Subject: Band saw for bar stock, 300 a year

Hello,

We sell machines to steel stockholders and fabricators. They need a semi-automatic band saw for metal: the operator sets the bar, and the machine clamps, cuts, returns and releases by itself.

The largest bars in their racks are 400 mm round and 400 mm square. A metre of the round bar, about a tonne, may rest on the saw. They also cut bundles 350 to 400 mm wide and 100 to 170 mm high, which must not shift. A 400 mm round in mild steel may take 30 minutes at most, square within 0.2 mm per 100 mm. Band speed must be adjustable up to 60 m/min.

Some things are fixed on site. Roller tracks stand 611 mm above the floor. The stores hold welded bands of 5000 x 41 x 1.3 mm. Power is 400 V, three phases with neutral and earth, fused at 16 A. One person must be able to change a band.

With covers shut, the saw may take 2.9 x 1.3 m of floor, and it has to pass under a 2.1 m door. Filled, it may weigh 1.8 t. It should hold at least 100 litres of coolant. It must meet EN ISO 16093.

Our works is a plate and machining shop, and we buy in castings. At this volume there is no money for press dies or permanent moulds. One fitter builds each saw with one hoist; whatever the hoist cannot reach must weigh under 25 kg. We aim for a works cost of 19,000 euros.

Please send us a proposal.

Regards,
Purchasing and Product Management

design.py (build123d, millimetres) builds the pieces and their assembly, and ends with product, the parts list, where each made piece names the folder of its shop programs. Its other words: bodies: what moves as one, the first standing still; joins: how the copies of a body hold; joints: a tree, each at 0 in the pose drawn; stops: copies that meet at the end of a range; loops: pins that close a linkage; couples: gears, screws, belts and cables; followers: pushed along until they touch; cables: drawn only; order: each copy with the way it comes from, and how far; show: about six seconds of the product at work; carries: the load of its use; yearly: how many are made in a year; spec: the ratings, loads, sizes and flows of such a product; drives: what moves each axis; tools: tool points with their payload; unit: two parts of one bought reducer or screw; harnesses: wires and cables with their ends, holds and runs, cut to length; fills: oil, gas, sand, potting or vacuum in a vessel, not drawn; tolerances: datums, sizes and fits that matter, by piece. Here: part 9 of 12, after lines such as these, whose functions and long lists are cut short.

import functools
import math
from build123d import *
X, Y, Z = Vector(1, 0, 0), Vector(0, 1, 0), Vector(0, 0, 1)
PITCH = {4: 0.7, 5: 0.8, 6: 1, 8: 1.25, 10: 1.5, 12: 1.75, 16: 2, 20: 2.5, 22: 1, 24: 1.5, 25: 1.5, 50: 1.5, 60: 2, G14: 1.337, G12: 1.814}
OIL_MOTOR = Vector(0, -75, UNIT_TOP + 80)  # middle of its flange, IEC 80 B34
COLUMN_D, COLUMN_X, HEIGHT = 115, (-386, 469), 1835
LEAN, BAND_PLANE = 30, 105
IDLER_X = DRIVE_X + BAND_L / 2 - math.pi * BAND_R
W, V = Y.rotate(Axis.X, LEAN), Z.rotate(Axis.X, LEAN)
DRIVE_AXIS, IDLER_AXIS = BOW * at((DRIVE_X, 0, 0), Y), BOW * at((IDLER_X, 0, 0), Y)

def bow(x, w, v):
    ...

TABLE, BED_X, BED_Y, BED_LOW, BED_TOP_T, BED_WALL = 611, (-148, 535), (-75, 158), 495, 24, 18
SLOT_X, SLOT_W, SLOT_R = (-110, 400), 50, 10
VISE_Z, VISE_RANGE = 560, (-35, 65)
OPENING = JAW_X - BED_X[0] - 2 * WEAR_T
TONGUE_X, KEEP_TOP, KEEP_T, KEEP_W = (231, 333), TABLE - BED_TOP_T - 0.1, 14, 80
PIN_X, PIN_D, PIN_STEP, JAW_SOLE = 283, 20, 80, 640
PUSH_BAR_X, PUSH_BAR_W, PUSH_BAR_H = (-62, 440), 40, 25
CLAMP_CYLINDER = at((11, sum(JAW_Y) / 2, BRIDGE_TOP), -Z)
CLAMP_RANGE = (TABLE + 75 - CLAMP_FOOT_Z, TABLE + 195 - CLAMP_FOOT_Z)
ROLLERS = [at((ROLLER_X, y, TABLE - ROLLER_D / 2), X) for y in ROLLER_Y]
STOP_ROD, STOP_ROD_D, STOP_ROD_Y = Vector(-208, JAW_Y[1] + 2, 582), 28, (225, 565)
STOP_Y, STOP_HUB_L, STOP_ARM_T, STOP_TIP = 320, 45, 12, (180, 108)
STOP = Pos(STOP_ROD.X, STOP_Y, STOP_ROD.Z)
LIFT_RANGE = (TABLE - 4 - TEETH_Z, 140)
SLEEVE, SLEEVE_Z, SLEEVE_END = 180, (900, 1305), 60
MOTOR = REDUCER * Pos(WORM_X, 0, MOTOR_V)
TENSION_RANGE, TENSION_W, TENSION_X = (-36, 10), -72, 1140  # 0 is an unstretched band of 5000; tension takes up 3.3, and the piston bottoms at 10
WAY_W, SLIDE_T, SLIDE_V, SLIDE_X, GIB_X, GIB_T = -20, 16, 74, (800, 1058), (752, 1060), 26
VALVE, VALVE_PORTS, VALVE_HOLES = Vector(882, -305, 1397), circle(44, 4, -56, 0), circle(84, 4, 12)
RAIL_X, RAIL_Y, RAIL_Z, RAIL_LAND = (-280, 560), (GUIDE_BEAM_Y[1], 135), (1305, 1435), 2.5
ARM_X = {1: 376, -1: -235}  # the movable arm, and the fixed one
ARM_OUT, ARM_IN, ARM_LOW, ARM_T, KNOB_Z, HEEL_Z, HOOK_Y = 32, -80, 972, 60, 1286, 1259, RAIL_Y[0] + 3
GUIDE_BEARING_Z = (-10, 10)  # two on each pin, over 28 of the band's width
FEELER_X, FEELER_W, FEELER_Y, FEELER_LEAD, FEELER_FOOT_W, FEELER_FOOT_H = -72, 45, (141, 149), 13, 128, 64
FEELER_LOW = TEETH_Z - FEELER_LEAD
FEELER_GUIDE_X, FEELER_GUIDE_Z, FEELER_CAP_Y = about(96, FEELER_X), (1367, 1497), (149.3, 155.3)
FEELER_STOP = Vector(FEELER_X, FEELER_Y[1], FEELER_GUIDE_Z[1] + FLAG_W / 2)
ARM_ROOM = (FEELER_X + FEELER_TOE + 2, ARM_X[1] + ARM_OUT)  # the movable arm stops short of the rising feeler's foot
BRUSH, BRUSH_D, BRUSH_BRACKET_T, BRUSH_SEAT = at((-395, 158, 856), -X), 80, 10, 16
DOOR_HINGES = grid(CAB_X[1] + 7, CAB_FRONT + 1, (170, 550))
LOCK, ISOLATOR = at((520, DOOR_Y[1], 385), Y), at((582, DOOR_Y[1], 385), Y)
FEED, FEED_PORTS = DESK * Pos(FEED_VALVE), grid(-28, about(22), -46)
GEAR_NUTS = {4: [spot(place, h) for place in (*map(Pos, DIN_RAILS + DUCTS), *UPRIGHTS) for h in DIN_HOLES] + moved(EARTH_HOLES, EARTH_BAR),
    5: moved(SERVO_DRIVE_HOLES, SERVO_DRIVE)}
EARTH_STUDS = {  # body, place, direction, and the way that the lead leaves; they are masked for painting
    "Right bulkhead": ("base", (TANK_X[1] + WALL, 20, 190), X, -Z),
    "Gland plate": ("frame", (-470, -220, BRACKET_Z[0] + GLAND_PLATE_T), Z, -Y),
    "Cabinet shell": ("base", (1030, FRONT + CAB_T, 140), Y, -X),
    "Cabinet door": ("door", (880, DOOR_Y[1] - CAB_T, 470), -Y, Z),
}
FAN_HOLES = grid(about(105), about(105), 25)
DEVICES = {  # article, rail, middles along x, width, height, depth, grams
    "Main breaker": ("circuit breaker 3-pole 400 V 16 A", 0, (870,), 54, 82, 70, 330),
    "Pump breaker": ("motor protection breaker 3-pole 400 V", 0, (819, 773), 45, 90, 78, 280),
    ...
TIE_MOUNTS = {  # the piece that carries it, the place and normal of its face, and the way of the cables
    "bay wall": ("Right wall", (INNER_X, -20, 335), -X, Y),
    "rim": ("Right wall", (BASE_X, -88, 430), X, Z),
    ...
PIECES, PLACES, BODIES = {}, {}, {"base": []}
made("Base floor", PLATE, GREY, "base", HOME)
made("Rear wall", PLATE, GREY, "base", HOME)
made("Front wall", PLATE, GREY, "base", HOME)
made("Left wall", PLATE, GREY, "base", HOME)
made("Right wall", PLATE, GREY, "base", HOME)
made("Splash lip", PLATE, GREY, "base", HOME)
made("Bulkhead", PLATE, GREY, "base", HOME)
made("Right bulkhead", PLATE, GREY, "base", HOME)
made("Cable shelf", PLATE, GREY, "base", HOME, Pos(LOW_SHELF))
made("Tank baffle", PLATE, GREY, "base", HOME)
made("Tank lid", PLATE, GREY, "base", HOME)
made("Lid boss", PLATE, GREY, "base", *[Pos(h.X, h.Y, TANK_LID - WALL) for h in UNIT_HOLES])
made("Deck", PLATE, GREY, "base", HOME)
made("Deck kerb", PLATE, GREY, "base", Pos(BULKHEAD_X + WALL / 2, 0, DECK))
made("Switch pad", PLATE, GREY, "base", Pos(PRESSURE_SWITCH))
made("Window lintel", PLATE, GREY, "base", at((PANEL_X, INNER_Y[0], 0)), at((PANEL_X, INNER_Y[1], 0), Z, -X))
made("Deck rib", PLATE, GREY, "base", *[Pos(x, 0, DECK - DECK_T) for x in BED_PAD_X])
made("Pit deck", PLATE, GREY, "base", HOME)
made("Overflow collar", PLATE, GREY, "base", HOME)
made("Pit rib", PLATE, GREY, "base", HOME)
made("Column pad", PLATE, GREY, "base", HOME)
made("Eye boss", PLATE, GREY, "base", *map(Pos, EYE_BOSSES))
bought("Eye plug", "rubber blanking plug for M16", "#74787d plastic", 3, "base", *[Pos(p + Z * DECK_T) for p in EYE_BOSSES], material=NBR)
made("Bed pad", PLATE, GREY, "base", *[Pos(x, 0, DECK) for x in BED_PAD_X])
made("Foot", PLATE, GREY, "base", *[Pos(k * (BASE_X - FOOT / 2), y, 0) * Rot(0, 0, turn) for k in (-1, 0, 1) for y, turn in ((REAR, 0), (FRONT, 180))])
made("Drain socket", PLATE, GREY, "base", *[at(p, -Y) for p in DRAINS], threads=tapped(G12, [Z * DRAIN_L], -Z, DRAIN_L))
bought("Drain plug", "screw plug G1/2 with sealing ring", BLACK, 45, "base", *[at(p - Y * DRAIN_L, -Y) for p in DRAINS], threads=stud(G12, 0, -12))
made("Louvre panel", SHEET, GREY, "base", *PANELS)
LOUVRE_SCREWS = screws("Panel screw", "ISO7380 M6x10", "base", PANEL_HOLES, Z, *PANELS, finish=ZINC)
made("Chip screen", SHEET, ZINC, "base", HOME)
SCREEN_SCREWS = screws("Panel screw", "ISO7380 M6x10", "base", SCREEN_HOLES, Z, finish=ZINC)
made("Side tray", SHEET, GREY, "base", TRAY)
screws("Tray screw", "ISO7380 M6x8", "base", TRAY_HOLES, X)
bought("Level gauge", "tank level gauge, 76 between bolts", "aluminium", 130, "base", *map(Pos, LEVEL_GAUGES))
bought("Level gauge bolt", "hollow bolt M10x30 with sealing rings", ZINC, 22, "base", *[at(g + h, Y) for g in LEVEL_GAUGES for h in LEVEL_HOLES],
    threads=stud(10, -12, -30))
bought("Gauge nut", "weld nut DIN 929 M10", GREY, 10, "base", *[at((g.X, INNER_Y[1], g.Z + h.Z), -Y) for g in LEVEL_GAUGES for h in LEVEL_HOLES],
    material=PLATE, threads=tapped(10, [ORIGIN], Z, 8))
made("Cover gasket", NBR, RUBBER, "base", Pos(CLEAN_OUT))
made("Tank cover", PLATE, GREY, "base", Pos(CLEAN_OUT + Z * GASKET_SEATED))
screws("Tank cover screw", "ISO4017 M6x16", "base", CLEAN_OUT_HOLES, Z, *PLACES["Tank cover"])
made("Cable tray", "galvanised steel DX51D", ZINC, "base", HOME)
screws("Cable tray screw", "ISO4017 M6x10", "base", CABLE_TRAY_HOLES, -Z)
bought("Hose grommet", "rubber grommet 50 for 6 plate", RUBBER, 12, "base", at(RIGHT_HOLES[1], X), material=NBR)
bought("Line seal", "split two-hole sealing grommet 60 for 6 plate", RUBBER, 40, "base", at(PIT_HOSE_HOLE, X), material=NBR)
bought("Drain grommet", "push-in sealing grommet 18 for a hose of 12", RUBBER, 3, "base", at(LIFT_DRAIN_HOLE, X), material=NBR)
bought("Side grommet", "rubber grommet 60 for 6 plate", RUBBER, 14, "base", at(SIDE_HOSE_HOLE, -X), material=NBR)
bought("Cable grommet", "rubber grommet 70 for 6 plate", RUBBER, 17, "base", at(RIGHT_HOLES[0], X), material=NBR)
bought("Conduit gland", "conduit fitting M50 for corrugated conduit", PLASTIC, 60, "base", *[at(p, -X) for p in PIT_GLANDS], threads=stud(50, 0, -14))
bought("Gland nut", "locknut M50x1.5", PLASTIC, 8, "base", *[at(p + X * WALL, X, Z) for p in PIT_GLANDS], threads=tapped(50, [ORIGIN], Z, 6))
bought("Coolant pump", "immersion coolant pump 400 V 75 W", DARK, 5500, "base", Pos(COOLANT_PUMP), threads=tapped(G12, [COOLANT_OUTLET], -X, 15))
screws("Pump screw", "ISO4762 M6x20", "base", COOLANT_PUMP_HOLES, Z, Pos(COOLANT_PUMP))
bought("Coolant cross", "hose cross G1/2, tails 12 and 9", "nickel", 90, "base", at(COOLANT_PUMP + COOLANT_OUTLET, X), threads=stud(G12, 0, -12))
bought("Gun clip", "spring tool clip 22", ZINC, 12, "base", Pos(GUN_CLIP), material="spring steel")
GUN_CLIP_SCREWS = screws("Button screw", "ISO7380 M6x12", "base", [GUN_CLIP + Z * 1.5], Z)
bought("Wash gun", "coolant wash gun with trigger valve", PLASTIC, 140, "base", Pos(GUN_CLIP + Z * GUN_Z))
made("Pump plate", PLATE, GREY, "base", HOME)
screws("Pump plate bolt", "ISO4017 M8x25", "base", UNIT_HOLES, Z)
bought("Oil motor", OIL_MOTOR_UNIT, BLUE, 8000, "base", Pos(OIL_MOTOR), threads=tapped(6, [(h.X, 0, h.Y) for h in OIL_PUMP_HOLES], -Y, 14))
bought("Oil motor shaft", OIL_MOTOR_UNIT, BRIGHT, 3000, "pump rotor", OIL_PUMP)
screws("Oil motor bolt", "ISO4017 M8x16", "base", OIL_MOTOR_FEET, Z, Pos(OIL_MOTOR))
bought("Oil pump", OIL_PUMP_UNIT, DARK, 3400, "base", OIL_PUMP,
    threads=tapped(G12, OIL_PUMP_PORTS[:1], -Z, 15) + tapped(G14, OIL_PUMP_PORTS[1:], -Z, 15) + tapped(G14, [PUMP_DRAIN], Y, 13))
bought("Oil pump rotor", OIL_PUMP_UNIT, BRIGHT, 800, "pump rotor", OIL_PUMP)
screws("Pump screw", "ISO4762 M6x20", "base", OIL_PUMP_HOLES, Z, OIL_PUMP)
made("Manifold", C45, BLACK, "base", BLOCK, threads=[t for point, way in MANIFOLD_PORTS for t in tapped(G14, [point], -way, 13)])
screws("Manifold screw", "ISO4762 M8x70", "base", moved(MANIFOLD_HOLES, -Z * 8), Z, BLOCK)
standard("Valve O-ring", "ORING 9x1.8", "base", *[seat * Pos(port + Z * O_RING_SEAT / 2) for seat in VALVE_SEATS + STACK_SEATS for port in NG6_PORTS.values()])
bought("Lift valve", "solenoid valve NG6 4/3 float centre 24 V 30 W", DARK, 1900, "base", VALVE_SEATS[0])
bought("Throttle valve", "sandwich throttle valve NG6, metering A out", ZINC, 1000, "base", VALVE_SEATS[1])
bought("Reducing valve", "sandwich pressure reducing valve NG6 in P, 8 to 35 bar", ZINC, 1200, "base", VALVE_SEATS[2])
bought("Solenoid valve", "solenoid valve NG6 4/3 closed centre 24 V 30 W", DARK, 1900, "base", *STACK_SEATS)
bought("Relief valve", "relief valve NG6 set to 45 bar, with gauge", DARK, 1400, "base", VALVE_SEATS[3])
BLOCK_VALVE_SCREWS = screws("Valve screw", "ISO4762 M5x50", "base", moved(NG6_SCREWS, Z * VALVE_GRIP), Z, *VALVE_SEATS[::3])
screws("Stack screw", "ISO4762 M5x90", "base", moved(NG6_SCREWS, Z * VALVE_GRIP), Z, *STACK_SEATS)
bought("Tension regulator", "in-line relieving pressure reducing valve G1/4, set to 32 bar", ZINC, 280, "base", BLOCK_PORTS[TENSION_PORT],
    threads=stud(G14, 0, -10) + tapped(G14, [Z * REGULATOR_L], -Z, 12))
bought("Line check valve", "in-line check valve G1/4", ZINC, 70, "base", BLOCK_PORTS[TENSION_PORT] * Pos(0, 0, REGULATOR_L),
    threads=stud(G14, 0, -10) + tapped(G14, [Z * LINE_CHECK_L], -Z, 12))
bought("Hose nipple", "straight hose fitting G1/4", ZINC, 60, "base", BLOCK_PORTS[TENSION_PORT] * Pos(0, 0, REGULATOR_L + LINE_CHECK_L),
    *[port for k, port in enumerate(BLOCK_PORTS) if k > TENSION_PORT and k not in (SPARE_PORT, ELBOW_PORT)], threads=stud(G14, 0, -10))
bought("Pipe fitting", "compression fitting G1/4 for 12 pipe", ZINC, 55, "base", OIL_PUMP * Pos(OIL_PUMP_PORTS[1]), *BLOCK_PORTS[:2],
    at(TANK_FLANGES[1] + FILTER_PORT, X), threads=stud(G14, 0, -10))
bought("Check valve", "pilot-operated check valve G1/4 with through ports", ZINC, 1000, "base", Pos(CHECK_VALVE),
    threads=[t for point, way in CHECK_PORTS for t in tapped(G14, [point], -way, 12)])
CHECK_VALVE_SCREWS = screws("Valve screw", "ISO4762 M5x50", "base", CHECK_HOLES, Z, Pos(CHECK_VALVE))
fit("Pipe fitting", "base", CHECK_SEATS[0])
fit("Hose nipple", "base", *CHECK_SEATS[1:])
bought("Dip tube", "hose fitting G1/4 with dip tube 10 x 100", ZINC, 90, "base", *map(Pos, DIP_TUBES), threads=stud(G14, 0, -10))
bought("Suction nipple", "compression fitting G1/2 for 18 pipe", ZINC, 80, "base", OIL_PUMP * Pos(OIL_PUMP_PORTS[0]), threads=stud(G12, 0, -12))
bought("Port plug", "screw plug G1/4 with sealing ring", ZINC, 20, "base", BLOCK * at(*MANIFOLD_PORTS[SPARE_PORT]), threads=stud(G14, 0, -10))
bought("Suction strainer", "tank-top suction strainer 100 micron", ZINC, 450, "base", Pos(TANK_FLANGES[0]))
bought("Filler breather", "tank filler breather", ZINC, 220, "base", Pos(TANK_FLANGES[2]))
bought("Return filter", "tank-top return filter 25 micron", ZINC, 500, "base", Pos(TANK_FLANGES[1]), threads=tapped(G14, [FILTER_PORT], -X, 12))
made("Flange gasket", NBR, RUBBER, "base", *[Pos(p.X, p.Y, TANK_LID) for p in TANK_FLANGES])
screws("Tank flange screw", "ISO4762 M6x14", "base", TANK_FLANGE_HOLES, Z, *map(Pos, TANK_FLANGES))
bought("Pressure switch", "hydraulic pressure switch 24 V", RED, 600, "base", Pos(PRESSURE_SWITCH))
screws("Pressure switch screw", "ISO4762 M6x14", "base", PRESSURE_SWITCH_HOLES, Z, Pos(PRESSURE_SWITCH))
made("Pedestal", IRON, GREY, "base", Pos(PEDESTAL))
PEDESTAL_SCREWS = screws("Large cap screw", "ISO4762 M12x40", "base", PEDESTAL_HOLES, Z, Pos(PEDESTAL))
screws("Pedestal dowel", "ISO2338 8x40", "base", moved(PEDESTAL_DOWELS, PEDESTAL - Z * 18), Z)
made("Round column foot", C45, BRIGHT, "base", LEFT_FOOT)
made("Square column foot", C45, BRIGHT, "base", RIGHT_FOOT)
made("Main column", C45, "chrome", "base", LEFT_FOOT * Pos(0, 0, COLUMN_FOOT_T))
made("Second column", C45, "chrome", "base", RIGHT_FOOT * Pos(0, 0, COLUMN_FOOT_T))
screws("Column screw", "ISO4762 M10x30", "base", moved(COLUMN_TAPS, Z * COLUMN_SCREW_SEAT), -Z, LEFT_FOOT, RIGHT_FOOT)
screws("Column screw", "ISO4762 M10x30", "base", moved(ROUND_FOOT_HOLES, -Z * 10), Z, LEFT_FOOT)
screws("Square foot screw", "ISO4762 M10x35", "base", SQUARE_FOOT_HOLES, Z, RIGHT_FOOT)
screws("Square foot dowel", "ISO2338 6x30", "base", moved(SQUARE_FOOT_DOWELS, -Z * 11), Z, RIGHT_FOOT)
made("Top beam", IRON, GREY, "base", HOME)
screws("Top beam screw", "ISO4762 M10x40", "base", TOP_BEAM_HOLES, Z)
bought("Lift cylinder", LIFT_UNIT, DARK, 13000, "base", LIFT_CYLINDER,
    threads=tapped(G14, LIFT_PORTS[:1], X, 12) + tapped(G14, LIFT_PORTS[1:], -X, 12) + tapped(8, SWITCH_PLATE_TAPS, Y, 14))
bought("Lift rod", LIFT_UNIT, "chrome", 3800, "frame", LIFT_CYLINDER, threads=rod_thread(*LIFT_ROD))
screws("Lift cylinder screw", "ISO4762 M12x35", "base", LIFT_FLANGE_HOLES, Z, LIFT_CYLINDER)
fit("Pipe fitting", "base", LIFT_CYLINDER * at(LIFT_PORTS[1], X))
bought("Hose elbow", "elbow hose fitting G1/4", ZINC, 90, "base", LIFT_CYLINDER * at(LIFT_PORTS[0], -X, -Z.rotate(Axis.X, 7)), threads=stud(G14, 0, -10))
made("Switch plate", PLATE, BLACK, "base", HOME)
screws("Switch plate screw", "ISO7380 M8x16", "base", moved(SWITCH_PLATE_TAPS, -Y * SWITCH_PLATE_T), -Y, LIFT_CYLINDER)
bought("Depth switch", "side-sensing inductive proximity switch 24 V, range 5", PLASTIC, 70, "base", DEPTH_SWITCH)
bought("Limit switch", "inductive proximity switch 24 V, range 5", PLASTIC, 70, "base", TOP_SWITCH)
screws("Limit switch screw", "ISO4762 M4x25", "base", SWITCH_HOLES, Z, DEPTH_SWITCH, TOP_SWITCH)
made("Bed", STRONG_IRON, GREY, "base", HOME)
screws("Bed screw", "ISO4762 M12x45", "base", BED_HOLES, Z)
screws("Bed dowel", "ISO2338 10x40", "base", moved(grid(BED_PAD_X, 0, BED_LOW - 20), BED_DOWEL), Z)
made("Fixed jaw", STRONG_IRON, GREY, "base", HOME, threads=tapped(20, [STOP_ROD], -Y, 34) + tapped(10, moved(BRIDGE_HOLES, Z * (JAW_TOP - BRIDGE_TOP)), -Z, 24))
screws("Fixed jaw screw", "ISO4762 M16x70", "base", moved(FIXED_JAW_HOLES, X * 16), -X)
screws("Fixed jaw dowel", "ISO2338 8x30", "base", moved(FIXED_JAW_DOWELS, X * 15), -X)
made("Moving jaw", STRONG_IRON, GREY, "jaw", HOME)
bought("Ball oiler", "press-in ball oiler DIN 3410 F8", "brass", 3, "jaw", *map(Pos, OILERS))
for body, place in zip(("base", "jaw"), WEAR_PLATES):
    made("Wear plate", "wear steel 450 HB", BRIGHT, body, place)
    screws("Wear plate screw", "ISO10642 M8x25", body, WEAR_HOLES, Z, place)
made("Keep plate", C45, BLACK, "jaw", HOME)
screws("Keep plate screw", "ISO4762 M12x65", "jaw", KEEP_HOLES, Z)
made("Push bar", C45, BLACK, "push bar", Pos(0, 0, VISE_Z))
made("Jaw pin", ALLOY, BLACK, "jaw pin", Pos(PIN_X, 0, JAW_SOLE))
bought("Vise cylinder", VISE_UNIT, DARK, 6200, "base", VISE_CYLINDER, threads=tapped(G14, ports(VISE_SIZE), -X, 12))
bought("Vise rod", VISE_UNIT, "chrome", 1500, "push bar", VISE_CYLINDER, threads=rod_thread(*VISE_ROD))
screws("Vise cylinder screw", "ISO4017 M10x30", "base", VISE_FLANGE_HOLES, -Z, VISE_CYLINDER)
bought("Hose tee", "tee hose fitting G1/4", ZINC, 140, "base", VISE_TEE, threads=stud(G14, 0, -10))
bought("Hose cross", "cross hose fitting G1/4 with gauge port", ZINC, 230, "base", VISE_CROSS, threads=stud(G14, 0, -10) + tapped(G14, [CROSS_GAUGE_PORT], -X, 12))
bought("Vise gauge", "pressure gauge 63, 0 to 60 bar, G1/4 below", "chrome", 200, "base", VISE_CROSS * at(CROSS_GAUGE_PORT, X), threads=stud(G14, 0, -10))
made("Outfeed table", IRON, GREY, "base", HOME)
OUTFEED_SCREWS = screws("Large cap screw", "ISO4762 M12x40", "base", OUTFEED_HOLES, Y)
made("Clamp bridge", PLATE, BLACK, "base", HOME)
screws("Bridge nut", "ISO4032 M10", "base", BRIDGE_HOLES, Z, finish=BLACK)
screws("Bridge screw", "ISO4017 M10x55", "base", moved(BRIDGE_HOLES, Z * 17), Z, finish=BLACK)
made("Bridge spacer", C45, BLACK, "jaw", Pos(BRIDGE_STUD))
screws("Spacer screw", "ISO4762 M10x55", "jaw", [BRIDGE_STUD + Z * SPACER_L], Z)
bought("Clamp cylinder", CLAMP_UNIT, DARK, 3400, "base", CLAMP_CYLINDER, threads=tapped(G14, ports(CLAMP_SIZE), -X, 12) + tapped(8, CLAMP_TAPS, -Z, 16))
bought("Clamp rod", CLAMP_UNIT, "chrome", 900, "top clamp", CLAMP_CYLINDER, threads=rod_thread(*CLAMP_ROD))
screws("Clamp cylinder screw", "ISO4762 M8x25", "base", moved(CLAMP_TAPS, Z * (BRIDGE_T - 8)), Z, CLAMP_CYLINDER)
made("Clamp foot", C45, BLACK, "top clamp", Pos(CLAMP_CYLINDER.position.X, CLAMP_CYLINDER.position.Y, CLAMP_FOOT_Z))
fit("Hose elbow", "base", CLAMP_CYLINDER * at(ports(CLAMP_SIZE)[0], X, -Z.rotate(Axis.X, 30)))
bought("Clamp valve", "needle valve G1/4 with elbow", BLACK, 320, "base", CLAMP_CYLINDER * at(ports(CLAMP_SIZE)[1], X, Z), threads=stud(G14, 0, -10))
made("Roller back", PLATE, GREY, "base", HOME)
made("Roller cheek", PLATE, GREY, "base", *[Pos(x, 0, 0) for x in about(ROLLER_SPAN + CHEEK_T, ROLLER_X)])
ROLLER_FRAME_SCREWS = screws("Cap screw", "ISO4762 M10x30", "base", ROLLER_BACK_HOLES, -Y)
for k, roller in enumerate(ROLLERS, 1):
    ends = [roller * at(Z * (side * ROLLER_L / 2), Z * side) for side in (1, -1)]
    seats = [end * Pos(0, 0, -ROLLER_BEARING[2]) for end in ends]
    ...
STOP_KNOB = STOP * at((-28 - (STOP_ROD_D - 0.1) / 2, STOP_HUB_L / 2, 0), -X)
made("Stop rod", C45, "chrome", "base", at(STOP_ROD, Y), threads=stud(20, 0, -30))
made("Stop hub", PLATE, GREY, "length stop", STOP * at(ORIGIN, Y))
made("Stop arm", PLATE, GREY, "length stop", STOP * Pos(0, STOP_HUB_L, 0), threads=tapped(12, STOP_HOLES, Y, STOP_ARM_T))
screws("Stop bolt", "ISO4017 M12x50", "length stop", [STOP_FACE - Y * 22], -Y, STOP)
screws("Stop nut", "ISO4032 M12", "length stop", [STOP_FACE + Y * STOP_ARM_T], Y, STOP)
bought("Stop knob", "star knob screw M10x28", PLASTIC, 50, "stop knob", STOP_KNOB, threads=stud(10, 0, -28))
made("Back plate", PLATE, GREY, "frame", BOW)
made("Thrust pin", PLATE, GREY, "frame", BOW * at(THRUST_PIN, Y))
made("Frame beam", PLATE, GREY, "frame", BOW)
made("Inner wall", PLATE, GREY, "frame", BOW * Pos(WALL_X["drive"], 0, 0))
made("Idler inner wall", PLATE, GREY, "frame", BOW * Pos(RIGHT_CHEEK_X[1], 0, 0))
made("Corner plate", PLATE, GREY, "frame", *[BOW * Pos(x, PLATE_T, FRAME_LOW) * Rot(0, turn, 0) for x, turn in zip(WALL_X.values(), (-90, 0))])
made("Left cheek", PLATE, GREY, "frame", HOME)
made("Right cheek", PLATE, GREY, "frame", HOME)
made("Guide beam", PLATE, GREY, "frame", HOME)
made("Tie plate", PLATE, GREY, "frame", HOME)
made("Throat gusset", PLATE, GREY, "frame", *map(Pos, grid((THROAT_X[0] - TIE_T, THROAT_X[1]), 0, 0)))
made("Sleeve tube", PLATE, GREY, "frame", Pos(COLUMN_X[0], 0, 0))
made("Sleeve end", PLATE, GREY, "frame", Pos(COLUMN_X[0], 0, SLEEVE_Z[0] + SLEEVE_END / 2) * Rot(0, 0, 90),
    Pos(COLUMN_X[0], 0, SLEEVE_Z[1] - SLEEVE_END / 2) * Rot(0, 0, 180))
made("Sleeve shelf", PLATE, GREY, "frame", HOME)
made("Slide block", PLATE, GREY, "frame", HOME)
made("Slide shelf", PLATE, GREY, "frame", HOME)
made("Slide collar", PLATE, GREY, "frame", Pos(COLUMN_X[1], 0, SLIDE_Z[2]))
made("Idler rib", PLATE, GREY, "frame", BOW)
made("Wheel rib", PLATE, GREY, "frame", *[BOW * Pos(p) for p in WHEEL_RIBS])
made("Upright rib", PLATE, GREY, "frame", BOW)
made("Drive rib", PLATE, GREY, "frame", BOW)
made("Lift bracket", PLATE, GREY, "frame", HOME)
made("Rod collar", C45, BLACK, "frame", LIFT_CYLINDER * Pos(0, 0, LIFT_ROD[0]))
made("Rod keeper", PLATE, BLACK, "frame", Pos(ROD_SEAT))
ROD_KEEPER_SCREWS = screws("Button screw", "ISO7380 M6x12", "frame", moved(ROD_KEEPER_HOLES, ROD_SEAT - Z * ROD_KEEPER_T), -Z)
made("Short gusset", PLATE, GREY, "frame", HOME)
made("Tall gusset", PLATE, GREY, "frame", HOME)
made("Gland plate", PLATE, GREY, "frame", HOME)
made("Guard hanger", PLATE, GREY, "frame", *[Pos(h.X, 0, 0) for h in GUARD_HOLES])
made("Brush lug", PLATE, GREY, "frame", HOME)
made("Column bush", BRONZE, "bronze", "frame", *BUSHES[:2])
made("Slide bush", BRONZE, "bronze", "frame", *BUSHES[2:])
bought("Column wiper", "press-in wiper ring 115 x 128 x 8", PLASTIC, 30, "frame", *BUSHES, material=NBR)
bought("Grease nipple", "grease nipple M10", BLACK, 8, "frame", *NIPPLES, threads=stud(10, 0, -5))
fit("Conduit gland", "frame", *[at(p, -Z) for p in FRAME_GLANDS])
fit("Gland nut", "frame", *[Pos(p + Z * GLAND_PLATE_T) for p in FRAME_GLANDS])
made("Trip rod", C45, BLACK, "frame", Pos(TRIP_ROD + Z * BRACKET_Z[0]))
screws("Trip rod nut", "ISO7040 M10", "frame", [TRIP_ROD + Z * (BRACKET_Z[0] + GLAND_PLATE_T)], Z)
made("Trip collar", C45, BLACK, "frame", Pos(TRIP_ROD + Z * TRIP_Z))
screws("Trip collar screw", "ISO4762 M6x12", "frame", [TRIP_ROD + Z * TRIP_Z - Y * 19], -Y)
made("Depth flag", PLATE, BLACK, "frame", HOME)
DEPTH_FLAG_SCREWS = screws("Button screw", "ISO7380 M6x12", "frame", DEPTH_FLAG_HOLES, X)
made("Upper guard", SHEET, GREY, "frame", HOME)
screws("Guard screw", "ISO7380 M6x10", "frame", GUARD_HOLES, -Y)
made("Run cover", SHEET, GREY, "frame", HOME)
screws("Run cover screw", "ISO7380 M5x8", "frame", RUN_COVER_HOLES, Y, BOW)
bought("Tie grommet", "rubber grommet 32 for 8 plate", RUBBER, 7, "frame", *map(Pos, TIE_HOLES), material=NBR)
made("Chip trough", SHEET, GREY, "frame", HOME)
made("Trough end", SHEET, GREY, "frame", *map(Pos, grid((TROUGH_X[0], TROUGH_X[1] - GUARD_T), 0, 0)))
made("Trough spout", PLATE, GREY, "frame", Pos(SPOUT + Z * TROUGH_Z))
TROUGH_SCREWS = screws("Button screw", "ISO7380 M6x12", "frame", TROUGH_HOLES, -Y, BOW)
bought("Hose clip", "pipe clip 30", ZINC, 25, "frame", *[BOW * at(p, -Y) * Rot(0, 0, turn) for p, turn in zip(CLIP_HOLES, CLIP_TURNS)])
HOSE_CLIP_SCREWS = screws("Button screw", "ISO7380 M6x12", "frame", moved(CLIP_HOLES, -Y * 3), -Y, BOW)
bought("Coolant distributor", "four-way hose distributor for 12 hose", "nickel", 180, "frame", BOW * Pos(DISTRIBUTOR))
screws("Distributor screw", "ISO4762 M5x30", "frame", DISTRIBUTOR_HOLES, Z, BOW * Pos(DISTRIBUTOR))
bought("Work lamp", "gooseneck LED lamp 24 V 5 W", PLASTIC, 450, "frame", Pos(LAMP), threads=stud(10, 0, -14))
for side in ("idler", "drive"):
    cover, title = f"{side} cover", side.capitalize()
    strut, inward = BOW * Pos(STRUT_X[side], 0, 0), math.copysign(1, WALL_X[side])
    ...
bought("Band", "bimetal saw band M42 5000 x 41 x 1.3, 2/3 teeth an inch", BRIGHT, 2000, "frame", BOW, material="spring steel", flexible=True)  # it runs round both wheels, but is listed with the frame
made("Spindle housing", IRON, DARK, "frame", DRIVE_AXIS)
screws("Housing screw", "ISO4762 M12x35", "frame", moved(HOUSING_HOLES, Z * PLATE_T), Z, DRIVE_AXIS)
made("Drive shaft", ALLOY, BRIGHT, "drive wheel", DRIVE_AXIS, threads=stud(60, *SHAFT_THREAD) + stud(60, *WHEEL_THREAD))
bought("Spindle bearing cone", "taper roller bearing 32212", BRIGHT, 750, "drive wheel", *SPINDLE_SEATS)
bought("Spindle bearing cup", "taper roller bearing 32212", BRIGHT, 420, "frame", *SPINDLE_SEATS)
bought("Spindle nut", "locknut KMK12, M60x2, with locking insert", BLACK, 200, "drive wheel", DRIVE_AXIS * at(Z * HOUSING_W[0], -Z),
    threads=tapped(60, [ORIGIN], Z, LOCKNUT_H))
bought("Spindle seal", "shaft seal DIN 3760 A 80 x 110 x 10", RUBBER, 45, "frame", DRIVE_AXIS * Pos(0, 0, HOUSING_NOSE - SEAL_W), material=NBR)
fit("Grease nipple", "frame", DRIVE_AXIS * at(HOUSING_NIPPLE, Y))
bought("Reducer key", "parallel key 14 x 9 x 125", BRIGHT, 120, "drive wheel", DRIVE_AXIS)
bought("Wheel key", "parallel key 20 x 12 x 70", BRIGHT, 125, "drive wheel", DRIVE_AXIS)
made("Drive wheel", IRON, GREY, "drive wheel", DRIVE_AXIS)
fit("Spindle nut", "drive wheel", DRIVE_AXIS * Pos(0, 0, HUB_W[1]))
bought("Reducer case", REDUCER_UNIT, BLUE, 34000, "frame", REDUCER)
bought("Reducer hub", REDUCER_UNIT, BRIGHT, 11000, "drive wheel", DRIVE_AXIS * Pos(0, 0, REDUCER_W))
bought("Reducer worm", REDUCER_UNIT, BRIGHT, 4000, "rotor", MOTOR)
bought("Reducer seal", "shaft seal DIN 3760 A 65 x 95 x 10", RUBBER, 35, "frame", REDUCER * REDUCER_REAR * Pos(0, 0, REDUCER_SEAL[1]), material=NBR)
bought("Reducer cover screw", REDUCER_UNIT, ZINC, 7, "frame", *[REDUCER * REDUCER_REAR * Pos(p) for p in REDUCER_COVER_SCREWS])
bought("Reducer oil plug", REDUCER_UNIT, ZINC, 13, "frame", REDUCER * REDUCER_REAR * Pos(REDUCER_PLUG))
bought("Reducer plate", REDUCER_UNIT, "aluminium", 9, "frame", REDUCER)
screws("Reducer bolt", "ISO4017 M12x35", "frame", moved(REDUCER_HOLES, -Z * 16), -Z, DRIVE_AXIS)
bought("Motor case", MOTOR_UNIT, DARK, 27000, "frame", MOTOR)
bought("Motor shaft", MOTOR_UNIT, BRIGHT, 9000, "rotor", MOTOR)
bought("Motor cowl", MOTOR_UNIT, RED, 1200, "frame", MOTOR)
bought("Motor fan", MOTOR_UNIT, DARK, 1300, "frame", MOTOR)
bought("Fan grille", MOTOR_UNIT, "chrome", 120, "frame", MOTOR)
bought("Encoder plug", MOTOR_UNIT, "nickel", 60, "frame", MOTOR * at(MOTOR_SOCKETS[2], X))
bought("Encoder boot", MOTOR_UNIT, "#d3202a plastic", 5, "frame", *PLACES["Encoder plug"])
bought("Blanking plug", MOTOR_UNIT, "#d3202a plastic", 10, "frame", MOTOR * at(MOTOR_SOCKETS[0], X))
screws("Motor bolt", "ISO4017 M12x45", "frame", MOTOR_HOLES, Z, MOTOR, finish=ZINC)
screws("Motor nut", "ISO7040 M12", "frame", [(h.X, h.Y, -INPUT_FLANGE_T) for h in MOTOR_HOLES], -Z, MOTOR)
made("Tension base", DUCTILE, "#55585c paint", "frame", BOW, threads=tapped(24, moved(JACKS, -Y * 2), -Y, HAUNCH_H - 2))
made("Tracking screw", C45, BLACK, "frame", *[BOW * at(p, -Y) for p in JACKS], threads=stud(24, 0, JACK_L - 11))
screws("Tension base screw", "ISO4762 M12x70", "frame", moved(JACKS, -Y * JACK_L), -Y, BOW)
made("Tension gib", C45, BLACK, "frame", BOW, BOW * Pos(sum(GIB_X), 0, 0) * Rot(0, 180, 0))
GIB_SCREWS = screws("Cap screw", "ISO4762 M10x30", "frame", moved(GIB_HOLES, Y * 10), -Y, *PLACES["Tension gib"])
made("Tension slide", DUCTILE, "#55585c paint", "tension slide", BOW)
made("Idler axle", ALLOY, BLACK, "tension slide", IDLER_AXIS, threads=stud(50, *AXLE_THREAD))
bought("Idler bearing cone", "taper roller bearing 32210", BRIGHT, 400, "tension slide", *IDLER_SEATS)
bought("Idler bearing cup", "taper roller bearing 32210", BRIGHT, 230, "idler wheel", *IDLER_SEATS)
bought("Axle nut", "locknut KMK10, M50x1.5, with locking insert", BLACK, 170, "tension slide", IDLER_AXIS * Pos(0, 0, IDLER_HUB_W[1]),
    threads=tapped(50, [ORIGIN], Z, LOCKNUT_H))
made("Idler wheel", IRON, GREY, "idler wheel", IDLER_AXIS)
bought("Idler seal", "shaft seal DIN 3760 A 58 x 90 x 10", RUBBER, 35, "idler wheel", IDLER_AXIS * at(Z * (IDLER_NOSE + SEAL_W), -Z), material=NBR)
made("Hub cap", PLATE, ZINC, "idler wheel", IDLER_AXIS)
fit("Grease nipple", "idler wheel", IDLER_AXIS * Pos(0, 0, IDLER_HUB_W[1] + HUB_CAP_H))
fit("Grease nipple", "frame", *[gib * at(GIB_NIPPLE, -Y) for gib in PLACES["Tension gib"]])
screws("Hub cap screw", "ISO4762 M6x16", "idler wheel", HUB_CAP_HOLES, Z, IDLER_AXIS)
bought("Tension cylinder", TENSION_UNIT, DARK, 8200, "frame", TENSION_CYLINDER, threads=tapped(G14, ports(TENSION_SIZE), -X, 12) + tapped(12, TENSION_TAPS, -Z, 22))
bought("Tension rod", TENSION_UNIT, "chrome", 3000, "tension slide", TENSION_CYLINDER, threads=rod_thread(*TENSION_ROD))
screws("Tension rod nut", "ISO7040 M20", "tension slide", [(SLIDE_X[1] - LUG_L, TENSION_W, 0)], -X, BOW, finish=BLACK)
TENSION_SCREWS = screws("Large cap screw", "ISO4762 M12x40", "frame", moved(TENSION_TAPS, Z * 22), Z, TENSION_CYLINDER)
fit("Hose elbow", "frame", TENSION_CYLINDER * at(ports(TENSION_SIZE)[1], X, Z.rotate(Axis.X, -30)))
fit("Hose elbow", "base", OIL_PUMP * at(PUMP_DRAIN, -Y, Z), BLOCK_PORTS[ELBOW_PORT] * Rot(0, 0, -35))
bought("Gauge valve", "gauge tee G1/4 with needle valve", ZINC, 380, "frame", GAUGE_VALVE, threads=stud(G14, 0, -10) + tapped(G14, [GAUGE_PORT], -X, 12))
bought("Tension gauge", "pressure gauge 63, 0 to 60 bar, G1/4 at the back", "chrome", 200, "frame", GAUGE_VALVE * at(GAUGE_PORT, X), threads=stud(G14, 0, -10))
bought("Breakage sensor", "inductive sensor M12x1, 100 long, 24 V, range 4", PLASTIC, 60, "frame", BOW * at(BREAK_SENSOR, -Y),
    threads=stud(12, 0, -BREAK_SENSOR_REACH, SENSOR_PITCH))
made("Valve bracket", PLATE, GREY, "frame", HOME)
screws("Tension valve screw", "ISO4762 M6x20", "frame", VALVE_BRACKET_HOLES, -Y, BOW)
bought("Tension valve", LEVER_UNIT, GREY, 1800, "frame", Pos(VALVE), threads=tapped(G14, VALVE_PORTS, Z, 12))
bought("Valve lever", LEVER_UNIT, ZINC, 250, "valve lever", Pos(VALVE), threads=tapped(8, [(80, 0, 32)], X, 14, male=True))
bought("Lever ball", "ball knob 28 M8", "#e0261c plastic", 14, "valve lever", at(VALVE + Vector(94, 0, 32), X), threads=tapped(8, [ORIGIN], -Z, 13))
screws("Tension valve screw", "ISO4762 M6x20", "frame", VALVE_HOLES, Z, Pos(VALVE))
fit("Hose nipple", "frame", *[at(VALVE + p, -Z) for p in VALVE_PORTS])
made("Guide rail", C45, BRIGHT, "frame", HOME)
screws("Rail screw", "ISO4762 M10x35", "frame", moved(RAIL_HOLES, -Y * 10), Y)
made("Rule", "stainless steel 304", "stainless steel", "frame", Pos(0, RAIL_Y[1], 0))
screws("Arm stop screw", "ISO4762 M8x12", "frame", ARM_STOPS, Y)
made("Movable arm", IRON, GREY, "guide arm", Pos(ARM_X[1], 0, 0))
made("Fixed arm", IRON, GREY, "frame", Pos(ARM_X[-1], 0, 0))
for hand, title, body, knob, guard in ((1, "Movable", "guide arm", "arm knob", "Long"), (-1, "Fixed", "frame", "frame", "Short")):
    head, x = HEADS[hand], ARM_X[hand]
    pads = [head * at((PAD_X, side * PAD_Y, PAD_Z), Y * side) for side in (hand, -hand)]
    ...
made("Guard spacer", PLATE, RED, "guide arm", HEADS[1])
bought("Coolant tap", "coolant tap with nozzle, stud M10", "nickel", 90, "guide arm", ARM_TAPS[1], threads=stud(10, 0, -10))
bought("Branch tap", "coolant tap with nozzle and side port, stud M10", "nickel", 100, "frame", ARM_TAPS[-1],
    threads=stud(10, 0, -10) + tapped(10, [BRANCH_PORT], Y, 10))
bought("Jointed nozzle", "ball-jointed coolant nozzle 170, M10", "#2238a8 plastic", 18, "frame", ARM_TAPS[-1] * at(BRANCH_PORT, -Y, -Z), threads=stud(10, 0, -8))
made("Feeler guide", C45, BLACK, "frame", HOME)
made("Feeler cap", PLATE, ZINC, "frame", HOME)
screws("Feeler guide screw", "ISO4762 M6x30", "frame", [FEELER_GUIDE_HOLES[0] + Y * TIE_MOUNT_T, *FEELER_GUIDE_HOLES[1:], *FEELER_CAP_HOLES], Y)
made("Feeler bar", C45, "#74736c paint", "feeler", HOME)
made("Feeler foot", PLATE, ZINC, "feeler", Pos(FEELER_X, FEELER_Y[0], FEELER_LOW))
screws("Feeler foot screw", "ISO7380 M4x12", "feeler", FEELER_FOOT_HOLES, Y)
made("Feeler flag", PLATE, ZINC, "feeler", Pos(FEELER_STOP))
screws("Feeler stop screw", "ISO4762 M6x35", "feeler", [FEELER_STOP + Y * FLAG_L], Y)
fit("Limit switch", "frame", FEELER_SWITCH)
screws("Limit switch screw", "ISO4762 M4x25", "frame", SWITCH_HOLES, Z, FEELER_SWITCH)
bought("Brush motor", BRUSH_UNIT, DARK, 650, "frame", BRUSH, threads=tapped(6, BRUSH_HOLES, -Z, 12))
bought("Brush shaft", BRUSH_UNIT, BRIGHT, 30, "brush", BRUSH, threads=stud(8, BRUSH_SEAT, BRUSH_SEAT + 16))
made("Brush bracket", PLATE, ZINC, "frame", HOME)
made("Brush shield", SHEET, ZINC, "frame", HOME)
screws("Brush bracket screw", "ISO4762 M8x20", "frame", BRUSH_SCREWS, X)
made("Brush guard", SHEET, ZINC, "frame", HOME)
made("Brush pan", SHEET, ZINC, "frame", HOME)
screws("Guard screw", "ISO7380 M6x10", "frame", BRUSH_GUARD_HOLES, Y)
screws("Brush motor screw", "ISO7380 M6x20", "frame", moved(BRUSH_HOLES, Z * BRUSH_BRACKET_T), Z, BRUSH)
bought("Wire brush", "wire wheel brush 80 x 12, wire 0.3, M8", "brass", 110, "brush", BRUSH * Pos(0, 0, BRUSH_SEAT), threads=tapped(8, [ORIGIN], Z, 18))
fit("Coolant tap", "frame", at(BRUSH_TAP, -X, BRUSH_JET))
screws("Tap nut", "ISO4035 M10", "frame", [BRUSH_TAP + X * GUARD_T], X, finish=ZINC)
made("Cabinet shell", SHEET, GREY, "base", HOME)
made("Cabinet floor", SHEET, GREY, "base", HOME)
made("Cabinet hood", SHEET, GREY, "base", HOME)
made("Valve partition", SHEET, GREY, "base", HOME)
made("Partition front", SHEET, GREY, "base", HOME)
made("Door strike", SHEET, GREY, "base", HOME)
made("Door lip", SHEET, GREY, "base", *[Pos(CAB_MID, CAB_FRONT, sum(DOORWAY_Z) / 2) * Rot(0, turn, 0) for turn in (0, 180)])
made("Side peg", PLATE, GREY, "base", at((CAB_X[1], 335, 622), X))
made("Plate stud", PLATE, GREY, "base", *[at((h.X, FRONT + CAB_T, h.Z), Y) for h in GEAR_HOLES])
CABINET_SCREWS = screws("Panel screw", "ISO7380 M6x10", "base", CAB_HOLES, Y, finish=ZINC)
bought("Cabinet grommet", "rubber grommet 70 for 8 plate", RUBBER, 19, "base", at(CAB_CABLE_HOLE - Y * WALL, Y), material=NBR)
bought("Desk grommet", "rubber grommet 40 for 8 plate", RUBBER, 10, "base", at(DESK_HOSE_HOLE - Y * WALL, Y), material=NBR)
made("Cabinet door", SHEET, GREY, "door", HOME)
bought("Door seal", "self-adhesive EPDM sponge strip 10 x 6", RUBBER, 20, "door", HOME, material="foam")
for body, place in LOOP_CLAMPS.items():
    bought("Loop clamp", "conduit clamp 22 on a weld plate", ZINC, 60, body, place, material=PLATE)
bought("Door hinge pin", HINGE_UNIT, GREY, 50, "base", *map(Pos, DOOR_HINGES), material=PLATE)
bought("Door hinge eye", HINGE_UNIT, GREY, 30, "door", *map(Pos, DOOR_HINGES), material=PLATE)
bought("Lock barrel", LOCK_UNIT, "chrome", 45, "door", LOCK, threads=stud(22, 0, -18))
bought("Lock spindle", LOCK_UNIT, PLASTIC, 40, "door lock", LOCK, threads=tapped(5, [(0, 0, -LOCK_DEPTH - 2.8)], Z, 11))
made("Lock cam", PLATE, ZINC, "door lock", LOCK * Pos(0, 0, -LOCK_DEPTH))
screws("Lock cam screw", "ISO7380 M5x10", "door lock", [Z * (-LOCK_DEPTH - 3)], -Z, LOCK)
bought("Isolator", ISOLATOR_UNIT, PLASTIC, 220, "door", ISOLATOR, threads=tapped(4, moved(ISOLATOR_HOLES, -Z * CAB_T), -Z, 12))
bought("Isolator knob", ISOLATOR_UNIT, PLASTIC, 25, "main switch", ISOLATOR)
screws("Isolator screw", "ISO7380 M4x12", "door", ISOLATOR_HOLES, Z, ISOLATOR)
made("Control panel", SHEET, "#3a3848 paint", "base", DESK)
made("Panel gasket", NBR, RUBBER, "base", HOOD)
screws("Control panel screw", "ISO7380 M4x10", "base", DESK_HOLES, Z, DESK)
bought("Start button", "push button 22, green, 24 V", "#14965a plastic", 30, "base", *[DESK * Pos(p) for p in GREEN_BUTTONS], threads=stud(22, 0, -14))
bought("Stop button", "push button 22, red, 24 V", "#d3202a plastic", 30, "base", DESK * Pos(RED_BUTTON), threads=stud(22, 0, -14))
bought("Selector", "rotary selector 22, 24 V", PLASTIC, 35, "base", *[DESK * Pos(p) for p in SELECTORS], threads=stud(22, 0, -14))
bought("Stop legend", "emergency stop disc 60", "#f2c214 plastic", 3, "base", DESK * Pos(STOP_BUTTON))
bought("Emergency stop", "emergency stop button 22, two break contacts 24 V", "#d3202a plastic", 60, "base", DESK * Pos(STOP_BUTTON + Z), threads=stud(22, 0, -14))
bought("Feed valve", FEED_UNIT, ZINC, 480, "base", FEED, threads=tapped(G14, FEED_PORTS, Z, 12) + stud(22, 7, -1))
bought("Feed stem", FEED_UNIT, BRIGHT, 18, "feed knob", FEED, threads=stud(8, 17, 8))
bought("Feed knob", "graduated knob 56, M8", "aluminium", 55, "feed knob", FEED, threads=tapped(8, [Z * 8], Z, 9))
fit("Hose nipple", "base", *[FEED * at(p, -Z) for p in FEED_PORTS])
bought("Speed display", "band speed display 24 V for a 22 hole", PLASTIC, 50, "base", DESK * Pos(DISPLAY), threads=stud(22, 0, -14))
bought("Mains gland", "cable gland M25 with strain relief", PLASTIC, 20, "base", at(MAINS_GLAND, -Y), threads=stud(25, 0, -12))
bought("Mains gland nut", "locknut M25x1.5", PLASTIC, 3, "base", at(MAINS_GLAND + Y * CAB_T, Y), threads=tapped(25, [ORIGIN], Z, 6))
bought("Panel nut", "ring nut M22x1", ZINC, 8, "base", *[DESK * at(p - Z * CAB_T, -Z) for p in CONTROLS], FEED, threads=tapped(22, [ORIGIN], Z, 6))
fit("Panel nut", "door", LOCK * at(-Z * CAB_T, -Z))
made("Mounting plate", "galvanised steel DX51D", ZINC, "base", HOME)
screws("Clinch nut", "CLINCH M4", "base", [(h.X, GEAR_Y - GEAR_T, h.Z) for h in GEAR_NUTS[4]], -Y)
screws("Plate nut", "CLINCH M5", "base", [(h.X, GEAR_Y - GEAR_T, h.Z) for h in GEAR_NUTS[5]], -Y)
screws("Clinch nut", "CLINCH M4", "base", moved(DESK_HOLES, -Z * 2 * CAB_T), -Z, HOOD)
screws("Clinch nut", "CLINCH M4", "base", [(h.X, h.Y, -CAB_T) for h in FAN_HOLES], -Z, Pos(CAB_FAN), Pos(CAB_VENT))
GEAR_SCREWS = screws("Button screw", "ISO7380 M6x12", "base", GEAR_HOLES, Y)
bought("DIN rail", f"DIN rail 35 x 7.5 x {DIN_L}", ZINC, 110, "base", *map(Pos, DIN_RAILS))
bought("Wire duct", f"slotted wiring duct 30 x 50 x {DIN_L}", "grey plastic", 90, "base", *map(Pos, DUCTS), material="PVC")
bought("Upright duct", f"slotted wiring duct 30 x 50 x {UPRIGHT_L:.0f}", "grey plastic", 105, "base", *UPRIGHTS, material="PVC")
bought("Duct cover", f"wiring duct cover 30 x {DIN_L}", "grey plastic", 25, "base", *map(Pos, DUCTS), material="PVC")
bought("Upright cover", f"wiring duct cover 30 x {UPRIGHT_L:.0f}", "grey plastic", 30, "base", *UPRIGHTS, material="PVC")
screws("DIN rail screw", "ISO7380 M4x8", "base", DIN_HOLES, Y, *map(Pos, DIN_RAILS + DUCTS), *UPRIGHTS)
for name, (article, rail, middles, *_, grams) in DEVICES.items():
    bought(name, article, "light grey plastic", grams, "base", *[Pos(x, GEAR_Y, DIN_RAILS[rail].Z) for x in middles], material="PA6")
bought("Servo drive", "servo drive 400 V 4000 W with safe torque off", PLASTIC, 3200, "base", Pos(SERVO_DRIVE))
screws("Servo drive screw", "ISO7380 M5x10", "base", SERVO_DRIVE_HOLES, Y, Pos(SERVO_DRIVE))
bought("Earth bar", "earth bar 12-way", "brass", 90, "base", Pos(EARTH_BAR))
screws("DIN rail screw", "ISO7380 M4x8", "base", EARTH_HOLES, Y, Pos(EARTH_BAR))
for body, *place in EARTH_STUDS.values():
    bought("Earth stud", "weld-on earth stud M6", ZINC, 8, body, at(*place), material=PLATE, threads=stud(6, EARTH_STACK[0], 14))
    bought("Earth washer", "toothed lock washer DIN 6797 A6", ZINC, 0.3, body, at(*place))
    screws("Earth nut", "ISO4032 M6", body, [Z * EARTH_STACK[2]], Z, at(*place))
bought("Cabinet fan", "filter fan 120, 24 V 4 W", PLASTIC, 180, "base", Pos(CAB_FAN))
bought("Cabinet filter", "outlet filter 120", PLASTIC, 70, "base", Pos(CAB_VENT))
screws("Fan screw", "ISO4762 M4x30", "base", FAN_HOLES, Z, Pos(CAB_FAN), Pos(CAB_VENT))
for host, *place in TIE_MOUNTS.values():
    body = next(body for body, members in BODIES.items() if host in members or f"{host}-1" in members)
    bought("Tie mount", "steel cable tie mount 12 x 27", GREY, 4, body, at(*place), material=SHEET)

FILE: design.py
# ---------------------------------------------------------------- joins


def every(*names):
    """The copies that the names stand for: "Foot" all, "Foot-2" one."""
    return [copy for name in names for copy in ([f"{name}-{k + 1}" for k in range(len(PLACES[name]))] if name in PLACES else [name])]


def place_of(copy):
    name, _, number = copy.rpartition("-")
    return PLACES[name][int(number) - 1]


def mounts_on(*hosts):
    return [f"Tie mount-{k}" for k, (host, *_) in enumerate(TIE_MOUNTS.values(), 1) if host in hosts]


def joined(how, host, *names):
    return [[copy, every(host)[0], how] for copy in every(*names)]


def paired(how, name, hosts):
    """Each copy with its own host."""
    return [[copy, host, how] for copy, host in zip(every(name), every(*hosts))]


CROSS_WALLS, INNER_WALLS = ("Bulkhead", "Right bulkhead", "Tank baffle", "Pit rib"), ("Inner wall", "Idler inner wall")
RAIL_NUTS, FAN_NUTS = every("Clinch nut")[: len(GEAR_NUTS[4])], every("Clinch nut")[-2 * len(FAN_HOLES) :]
HOOD_NUTS = every("Clinch nut")[len(RAIL_NUTS) : -len(FAN_NUTS)]
JOINS = [
    # The base and the saw frame are MAG welded; covers and cabinet are TIG stitched.
    # Thread locker (rod ends, and screws on the saw frame that set nothing) and sealant (screws into the tank lid) aren't listed
    *joined("weld", "Base floor", "Rear wall", "Front wall", "Left wall", "Right wall", *CROSS_WALLS, "Foot"),
    *joined("weld", "Rear wall", "Left wall", "Right wall", *CROSS_WALLS, "Tank lid", "Deck", "Pit deck", "Window lintel-1", "Drain socket", *every("Foot")[::2]),
    *joined("weld", "Front wall", "Left wall", "Right wall", *CROSS_WALLS, "Tank lid", "Deck", "Pit deck", "Window lintel-2", "Splash lip", "Gauge nut",
        *every("Foot")[1::2]),
    *joined("weld", "Left wall", "Pit deck", "Splash lip"),
    *joined("weld", "Tank lid", "Bulkhead", "Right bulkhead", "Lid boss"),
    *joined("weld", "Right bulkhead", "Cable shelf"), *joined("press", "Bulkhead", "Drain grommet"),
    *joined("weld", "Deck", "Bed pad", "Deck kerb", "Switch pad", "Right wall", "Bulkhead", "Window lintel", "Deck rib", *every("Eye boss")[2:]),
    *joined("weld", "Window lintel-1", "Deck rib"), *joined("weld", "Window lintel-2", "Deck rib"),
    *joined("weld", "Pit deck", "Bulkhead", "Overflow collar", *every("Eye boss")[:2]),
    *joined("weld", "Column pad", "Bulkhead", "Pit rib", "Pit deck"),
    *joined("weld", "Roller back", "Roller cheek"),
    *joined("weld", "Stop arm", "Stop hub"),
    *joined("weld", "Back plate", "Frame beam", *INNER_WALLS, "Left cheek", "Right cheek", "Sleeve tube", "Idler rib", "Wheel rib", "Upright rib", "Drive rib",
        "Short gusset", "Tall gusset", "Throat gusset", "Tie plate", "Sleeve shelf", "Corner plate", "Strut post", "Thrust pin"),
    *joined("weld", "Sleeve tube", "Sleeve end", "Left cheek", "Lift bracket"),
    *joined("weld", "Inner wall", "Sleeve tube", "Frame beam", *every("Wheel rib")[:2]),
    *joined("weld", "Idler inner wall", "Right cheek", "Frame beam", *every("Wheel rib")[2:]),
    *paired("weld", "Corner plate", INNER_WALLS),
    *joined("weld", "Sleeve shelf", "Sleeve end-2", "Left cheek", "Inner wall"),
    *joined("weld", "Brush lug", "Sleeve end-1", "Sleeve tube"),
    *joined("weld", "Guide beam", "Left cheek", "Right cheek"),
    *joined("weld", "Right cheek", "Slide block", "Slide shelf"),
    *joined("weld", "Slide shelf", "Slide block", "Slide collar"),
    *joined("weld", "Lift bracket", "Short gusset", "Tall gusset", "Gland plate"),
    *joined("weld", "Frame beam", "Guard hanger", "Throat gusset"),
    *joined("weld", "Tie plate", "Guide beam", "Left cheek", "Right cheek", "Guard hanger", "Throat gusset"),
    *joined("weld", "Chip trough", "Trough spout", "Trough end"),
    *joined("weld", "Long band guard", "Guard spacer"),
    *joined("weld", "Brush guard", "Brush pan"), *joined("weld", "Brush bracket", "Brush shield"),
    *joined("weld", "Idler cover skirt", "Idler cover face", "Left hinge eye-1", "Right hinge eye-1", "Latch keeper-1"),
    *joined("weld", "Drive cover skirt", "Drive cover face", "Left hinge eye-2", "Right hinge eye-2", "Latch keeper-2"),
    *paired("weld", "Strut lug", ("Idler cover face", "Drive cover face")), *paired("weld", "Strut lug", ("Idler cover skirt", "Drive cover skirt")),
    *joined("weld", "Idler cover face", "Idler shutter"), *joined("weld", "Drive cover face", "Drive shutter"),
    *paired("weld", "Strut post", ("Wheel rib-4", "Wheel rib-2")),
    *paired("glue", "Cover buffer", INNER_WALLS[::-1]),
    *joined("weld", "Cabinet shell", "Cabinet floor", "Cabinet hood", "Door strike", "Side peg", "Plate stud", "Door hinge pin"),
    *joined("weld", "Door strike", "Door lip"),
    *joined("weld", "Valve partition", "Cabinet shell", "Cabinet hood", "Partition front"), *joined("weld", "Cabinet shell", "Partition front"),  # oil-tight seams
    *joined("weld", "Cabinet door", "Door hinge eye"),
    *paired("weld", "Earth stud", EARTH_STUDS),
    *paired("weld", "Loop clamp", ("Cabinet shell", "Cabinet door")),
    # Tie mounts are plug-welded before painting; one is bonded to the iron arm, and one lies under a screw of the feeler's cap.
    *[[copy, every(host)[0], "glue" if host == "Fixed arm" else "weld"] for copy, (host, *_) in zip(every("Tie mount"), TIE_MOUNTS.values()) if host != "Feeler cap"],
    *paired("snap", "Duct cover", ["Wire duct"]), *paired("snap", "Upright cover", ["Upright duct"]),
    *joined("glue", "Cabinet door", "Door seal"),
    *paired("press", "Eye plug", ["Eye boss"]),
    *joined("press", "Bulkhead", "Line seal"),
    # Dowels (m6 in H7) and clinch nuts are drawn at their holes' sizes
    *joined("press", "Column pad", "Pedestal dowel"),
    *paired("press", "Bed dowel", ["Bed pad"]),
    *joined("press", "Bed", "Fixed jaw dowel", "Square foot dowel"),
    *joined("press", "Moving jaw", "Ball oiler"),
    *paired("press", "Column bush", ["Sleeve end"]),
    *paired("press", "Slide bush", ("Slide block", "Slide collar")),
    *paired("press", "Column wiper", ("Sleeve end", "Slide block", "Slide collar")),
    *joined("press", "Drive shaft", "Spindle bearing cone", "Drive wheel"),
    *joined("press", "Spindle housing", "Spindle bearing cup", "Spindle seal"),
    *joined("press", "Reducer case", "Reducer seal"),
    *joined("press", "Tension slide", "Idler axle"),
    *joined("press", "Idler wheel", "Idler bearing cup", "Idler seal"),
    *paired("press", "Roller bearing outer", ("Roller-1", "Roller-1", "Roller-2", "Roller-2")),
    *paired("press", "Roller bearing inner", ("Roller axle-1", "Roller axle-1", "Roller axle-2", "Roller axle-2")),
    *paired("press", "Guide bearing inner", [pin for pin in every("Roller pin") for _ in GUIDE_BEARING_Z]),
    *joined("press", "Mounting plate", *RAIL_NUTS, "Plate nut"),
    *joined("press", "Cabinet hood", *HOOD_NUTS),
    *joined("press", "Cabinet floor", *FAN_NUTS),
    *paired("glue", "Back pad", ("Movable guide head", "Fixed guide head")),
    *joined("glue", "Guide rail", "Rule"),
    *joined("snap", "Gun clip", "Wash gun"),
    *[join for name, (_, rail, *_) in DEVICES.items() for join in joined("snap", f"DIN rail-{rail + 1}", name)],
]


# ---------------------------------------------------------------- motion


def joint(name, kind, on, moves, point, axis, span=None, **more):
    return {"name": name, "type": kind, "on": on, "moves": moves, "at": Vector(point), "axis": axis, **({"range": span} if span else {}), **more}


JAW_RANGE = (-OPENING, SLOT_X[1] - TONGUE_X[1])
ARM_RANGE = (ARM_ROOM[0] - ARM_X[1] - ARM_IN, 0)
FEELER_RANGE = (0, FEELER_GUIDE_Z[0] - FEELER_LOW - FEELER_FOOT_H)
STOP_RANGE = (STOP_ROD_Y[0] - STOP_Y, STOP_ROD_Y[1] - STOP_Y - STOP_HUB_L - STOP_ARM_T)
JOINTS = [
    joint("lift", "slide", "base", "frame", (COLUMN_X[0], 0, sum(SLEEVE_Z) / 2), Z, LIFT_RANGE),
    joint("band", "hinge", "frame", "drive wheel", DRIVE_AXIS.position, W),
    joint("motor", "hinge", "frame", "rotor", MOTOR.position, V),
    joint("tension", "slide", "frame", "tension slide", bow(IDLER_X, WAY_W, 0), X, TENSION_RANGE),
    joint("idler", "hinge", "tension slide", "idler wheel", bow(IDLER_X, BAND_PLANE, 0), W),
    joint("tension lever", "hinge", "frame", "valve lever", VALVE, -Z, (0, 90), holds_by=["Tension valve-1", "Valve lever-1"]),
    joint("brush", "hinge", "frame", "brush", BRUSH.position, -X),  # the way that tightens the brush on its thread
    joint("feeler", "slide", "frame", "feeler", FEELER_STOP, Z, FEELER_RANGE),
    # The fixed arm has the same clamp, but is set once, and is listed with the frame; so is the brush's bracket
    joint("guide arm", "slide", "frame", "guide arm", (ARM_X[1], RAIL_Y[1], sum(RAIL_Z) / 2), X, ARM_RANGE, after={"arm knob": 180},
        holds_by=["Arm wedge-1", "Guide rail-1"]),
    joint("arm knob", "screw", "guide arm", "arm knob", place_of("Arm knob-1").position, Y, (0, 360), pitch=PITCH[12]),
    *[joint(f"guide roller {k}", "hinge", "guide arm" if k < 5 else "frame", f"guide roller {k}", place.position, Z)
      for k, place in enumerate(PLACES["Guide bearing outer"], 1)],
    joint("oil pump", "hinge", "base", "pump rotor", OIL_MOTOR, Y),
    joint("vise", "slide", "base", "push bar", (PUSH_BAR_X[1], 0, VISE_Z), X, VISE_RANGE),
    # The jaw slides on the bed, and its pin holds it only at the push bar's five holes
    joint("jaw setting", "slide", "push bar", "jaw", (PIN_X, 0, TABLE), X, JAW_RANGE, after={"jaw pin": 35, "top clamp": CLAMP_RANGE[1]},
        holds_by=["Jaw pin-1", "Push bar-1"]),
    joint("jaw pin", "slide", "jaw", "jaw pin", (PIN_X, 0, JAW_SOLE), Z, (0, 150), comes_out=True),
    joint("top clamp", "slide", "base", "top clamp", CLAMP_CYLINDER.position, Z, CLAMP_RANGE),  # its foot can also swivel with the rod
    *[joint(f"roller {k}", "hinge", "base", f"roller {k}", roller.position, X) for k, roller in enumerate(ROLLERS, 1)],
    joint("length stop", "slide", "base", "length stop", STOP.position, Y, STOP_RANGE, after={"stop knob": 180}, comes_out=True,
        holds_by=["Stop knob-1", "Stop rod-1"]),  # slackened, it also swings about the rod
    joint("stop knob", "screw", "length stop", "stop knob", STOP_KNOB.position, -X, (0, 360), pitch=PITCH[10]),
    joint("door", "hinge", "base", "door", DOOR_HINGES[0], -Z, (0, 208), after={"door lock": 90}, holds_by="hand", lifts_off=True),
    joint("door lock", "hinge", "door", "door lock", LOCK.position, Y, (0, 90), holds_by=["Lock barrel-1", "Lock spindle-1"]),
    joint("feed knob", "hinge", "base", "feed knob", FEED.position, Plane(FEED).z_dir, (0, 300), holds_by=["Feed valve-1", "Feed stem-1"]),
    joint("main switch", "hinge", "door", "main switch", ISOLATOR.position, Y, (0, 90), holds_by=["Isolator-1", "Isolator knob-1"]),
]
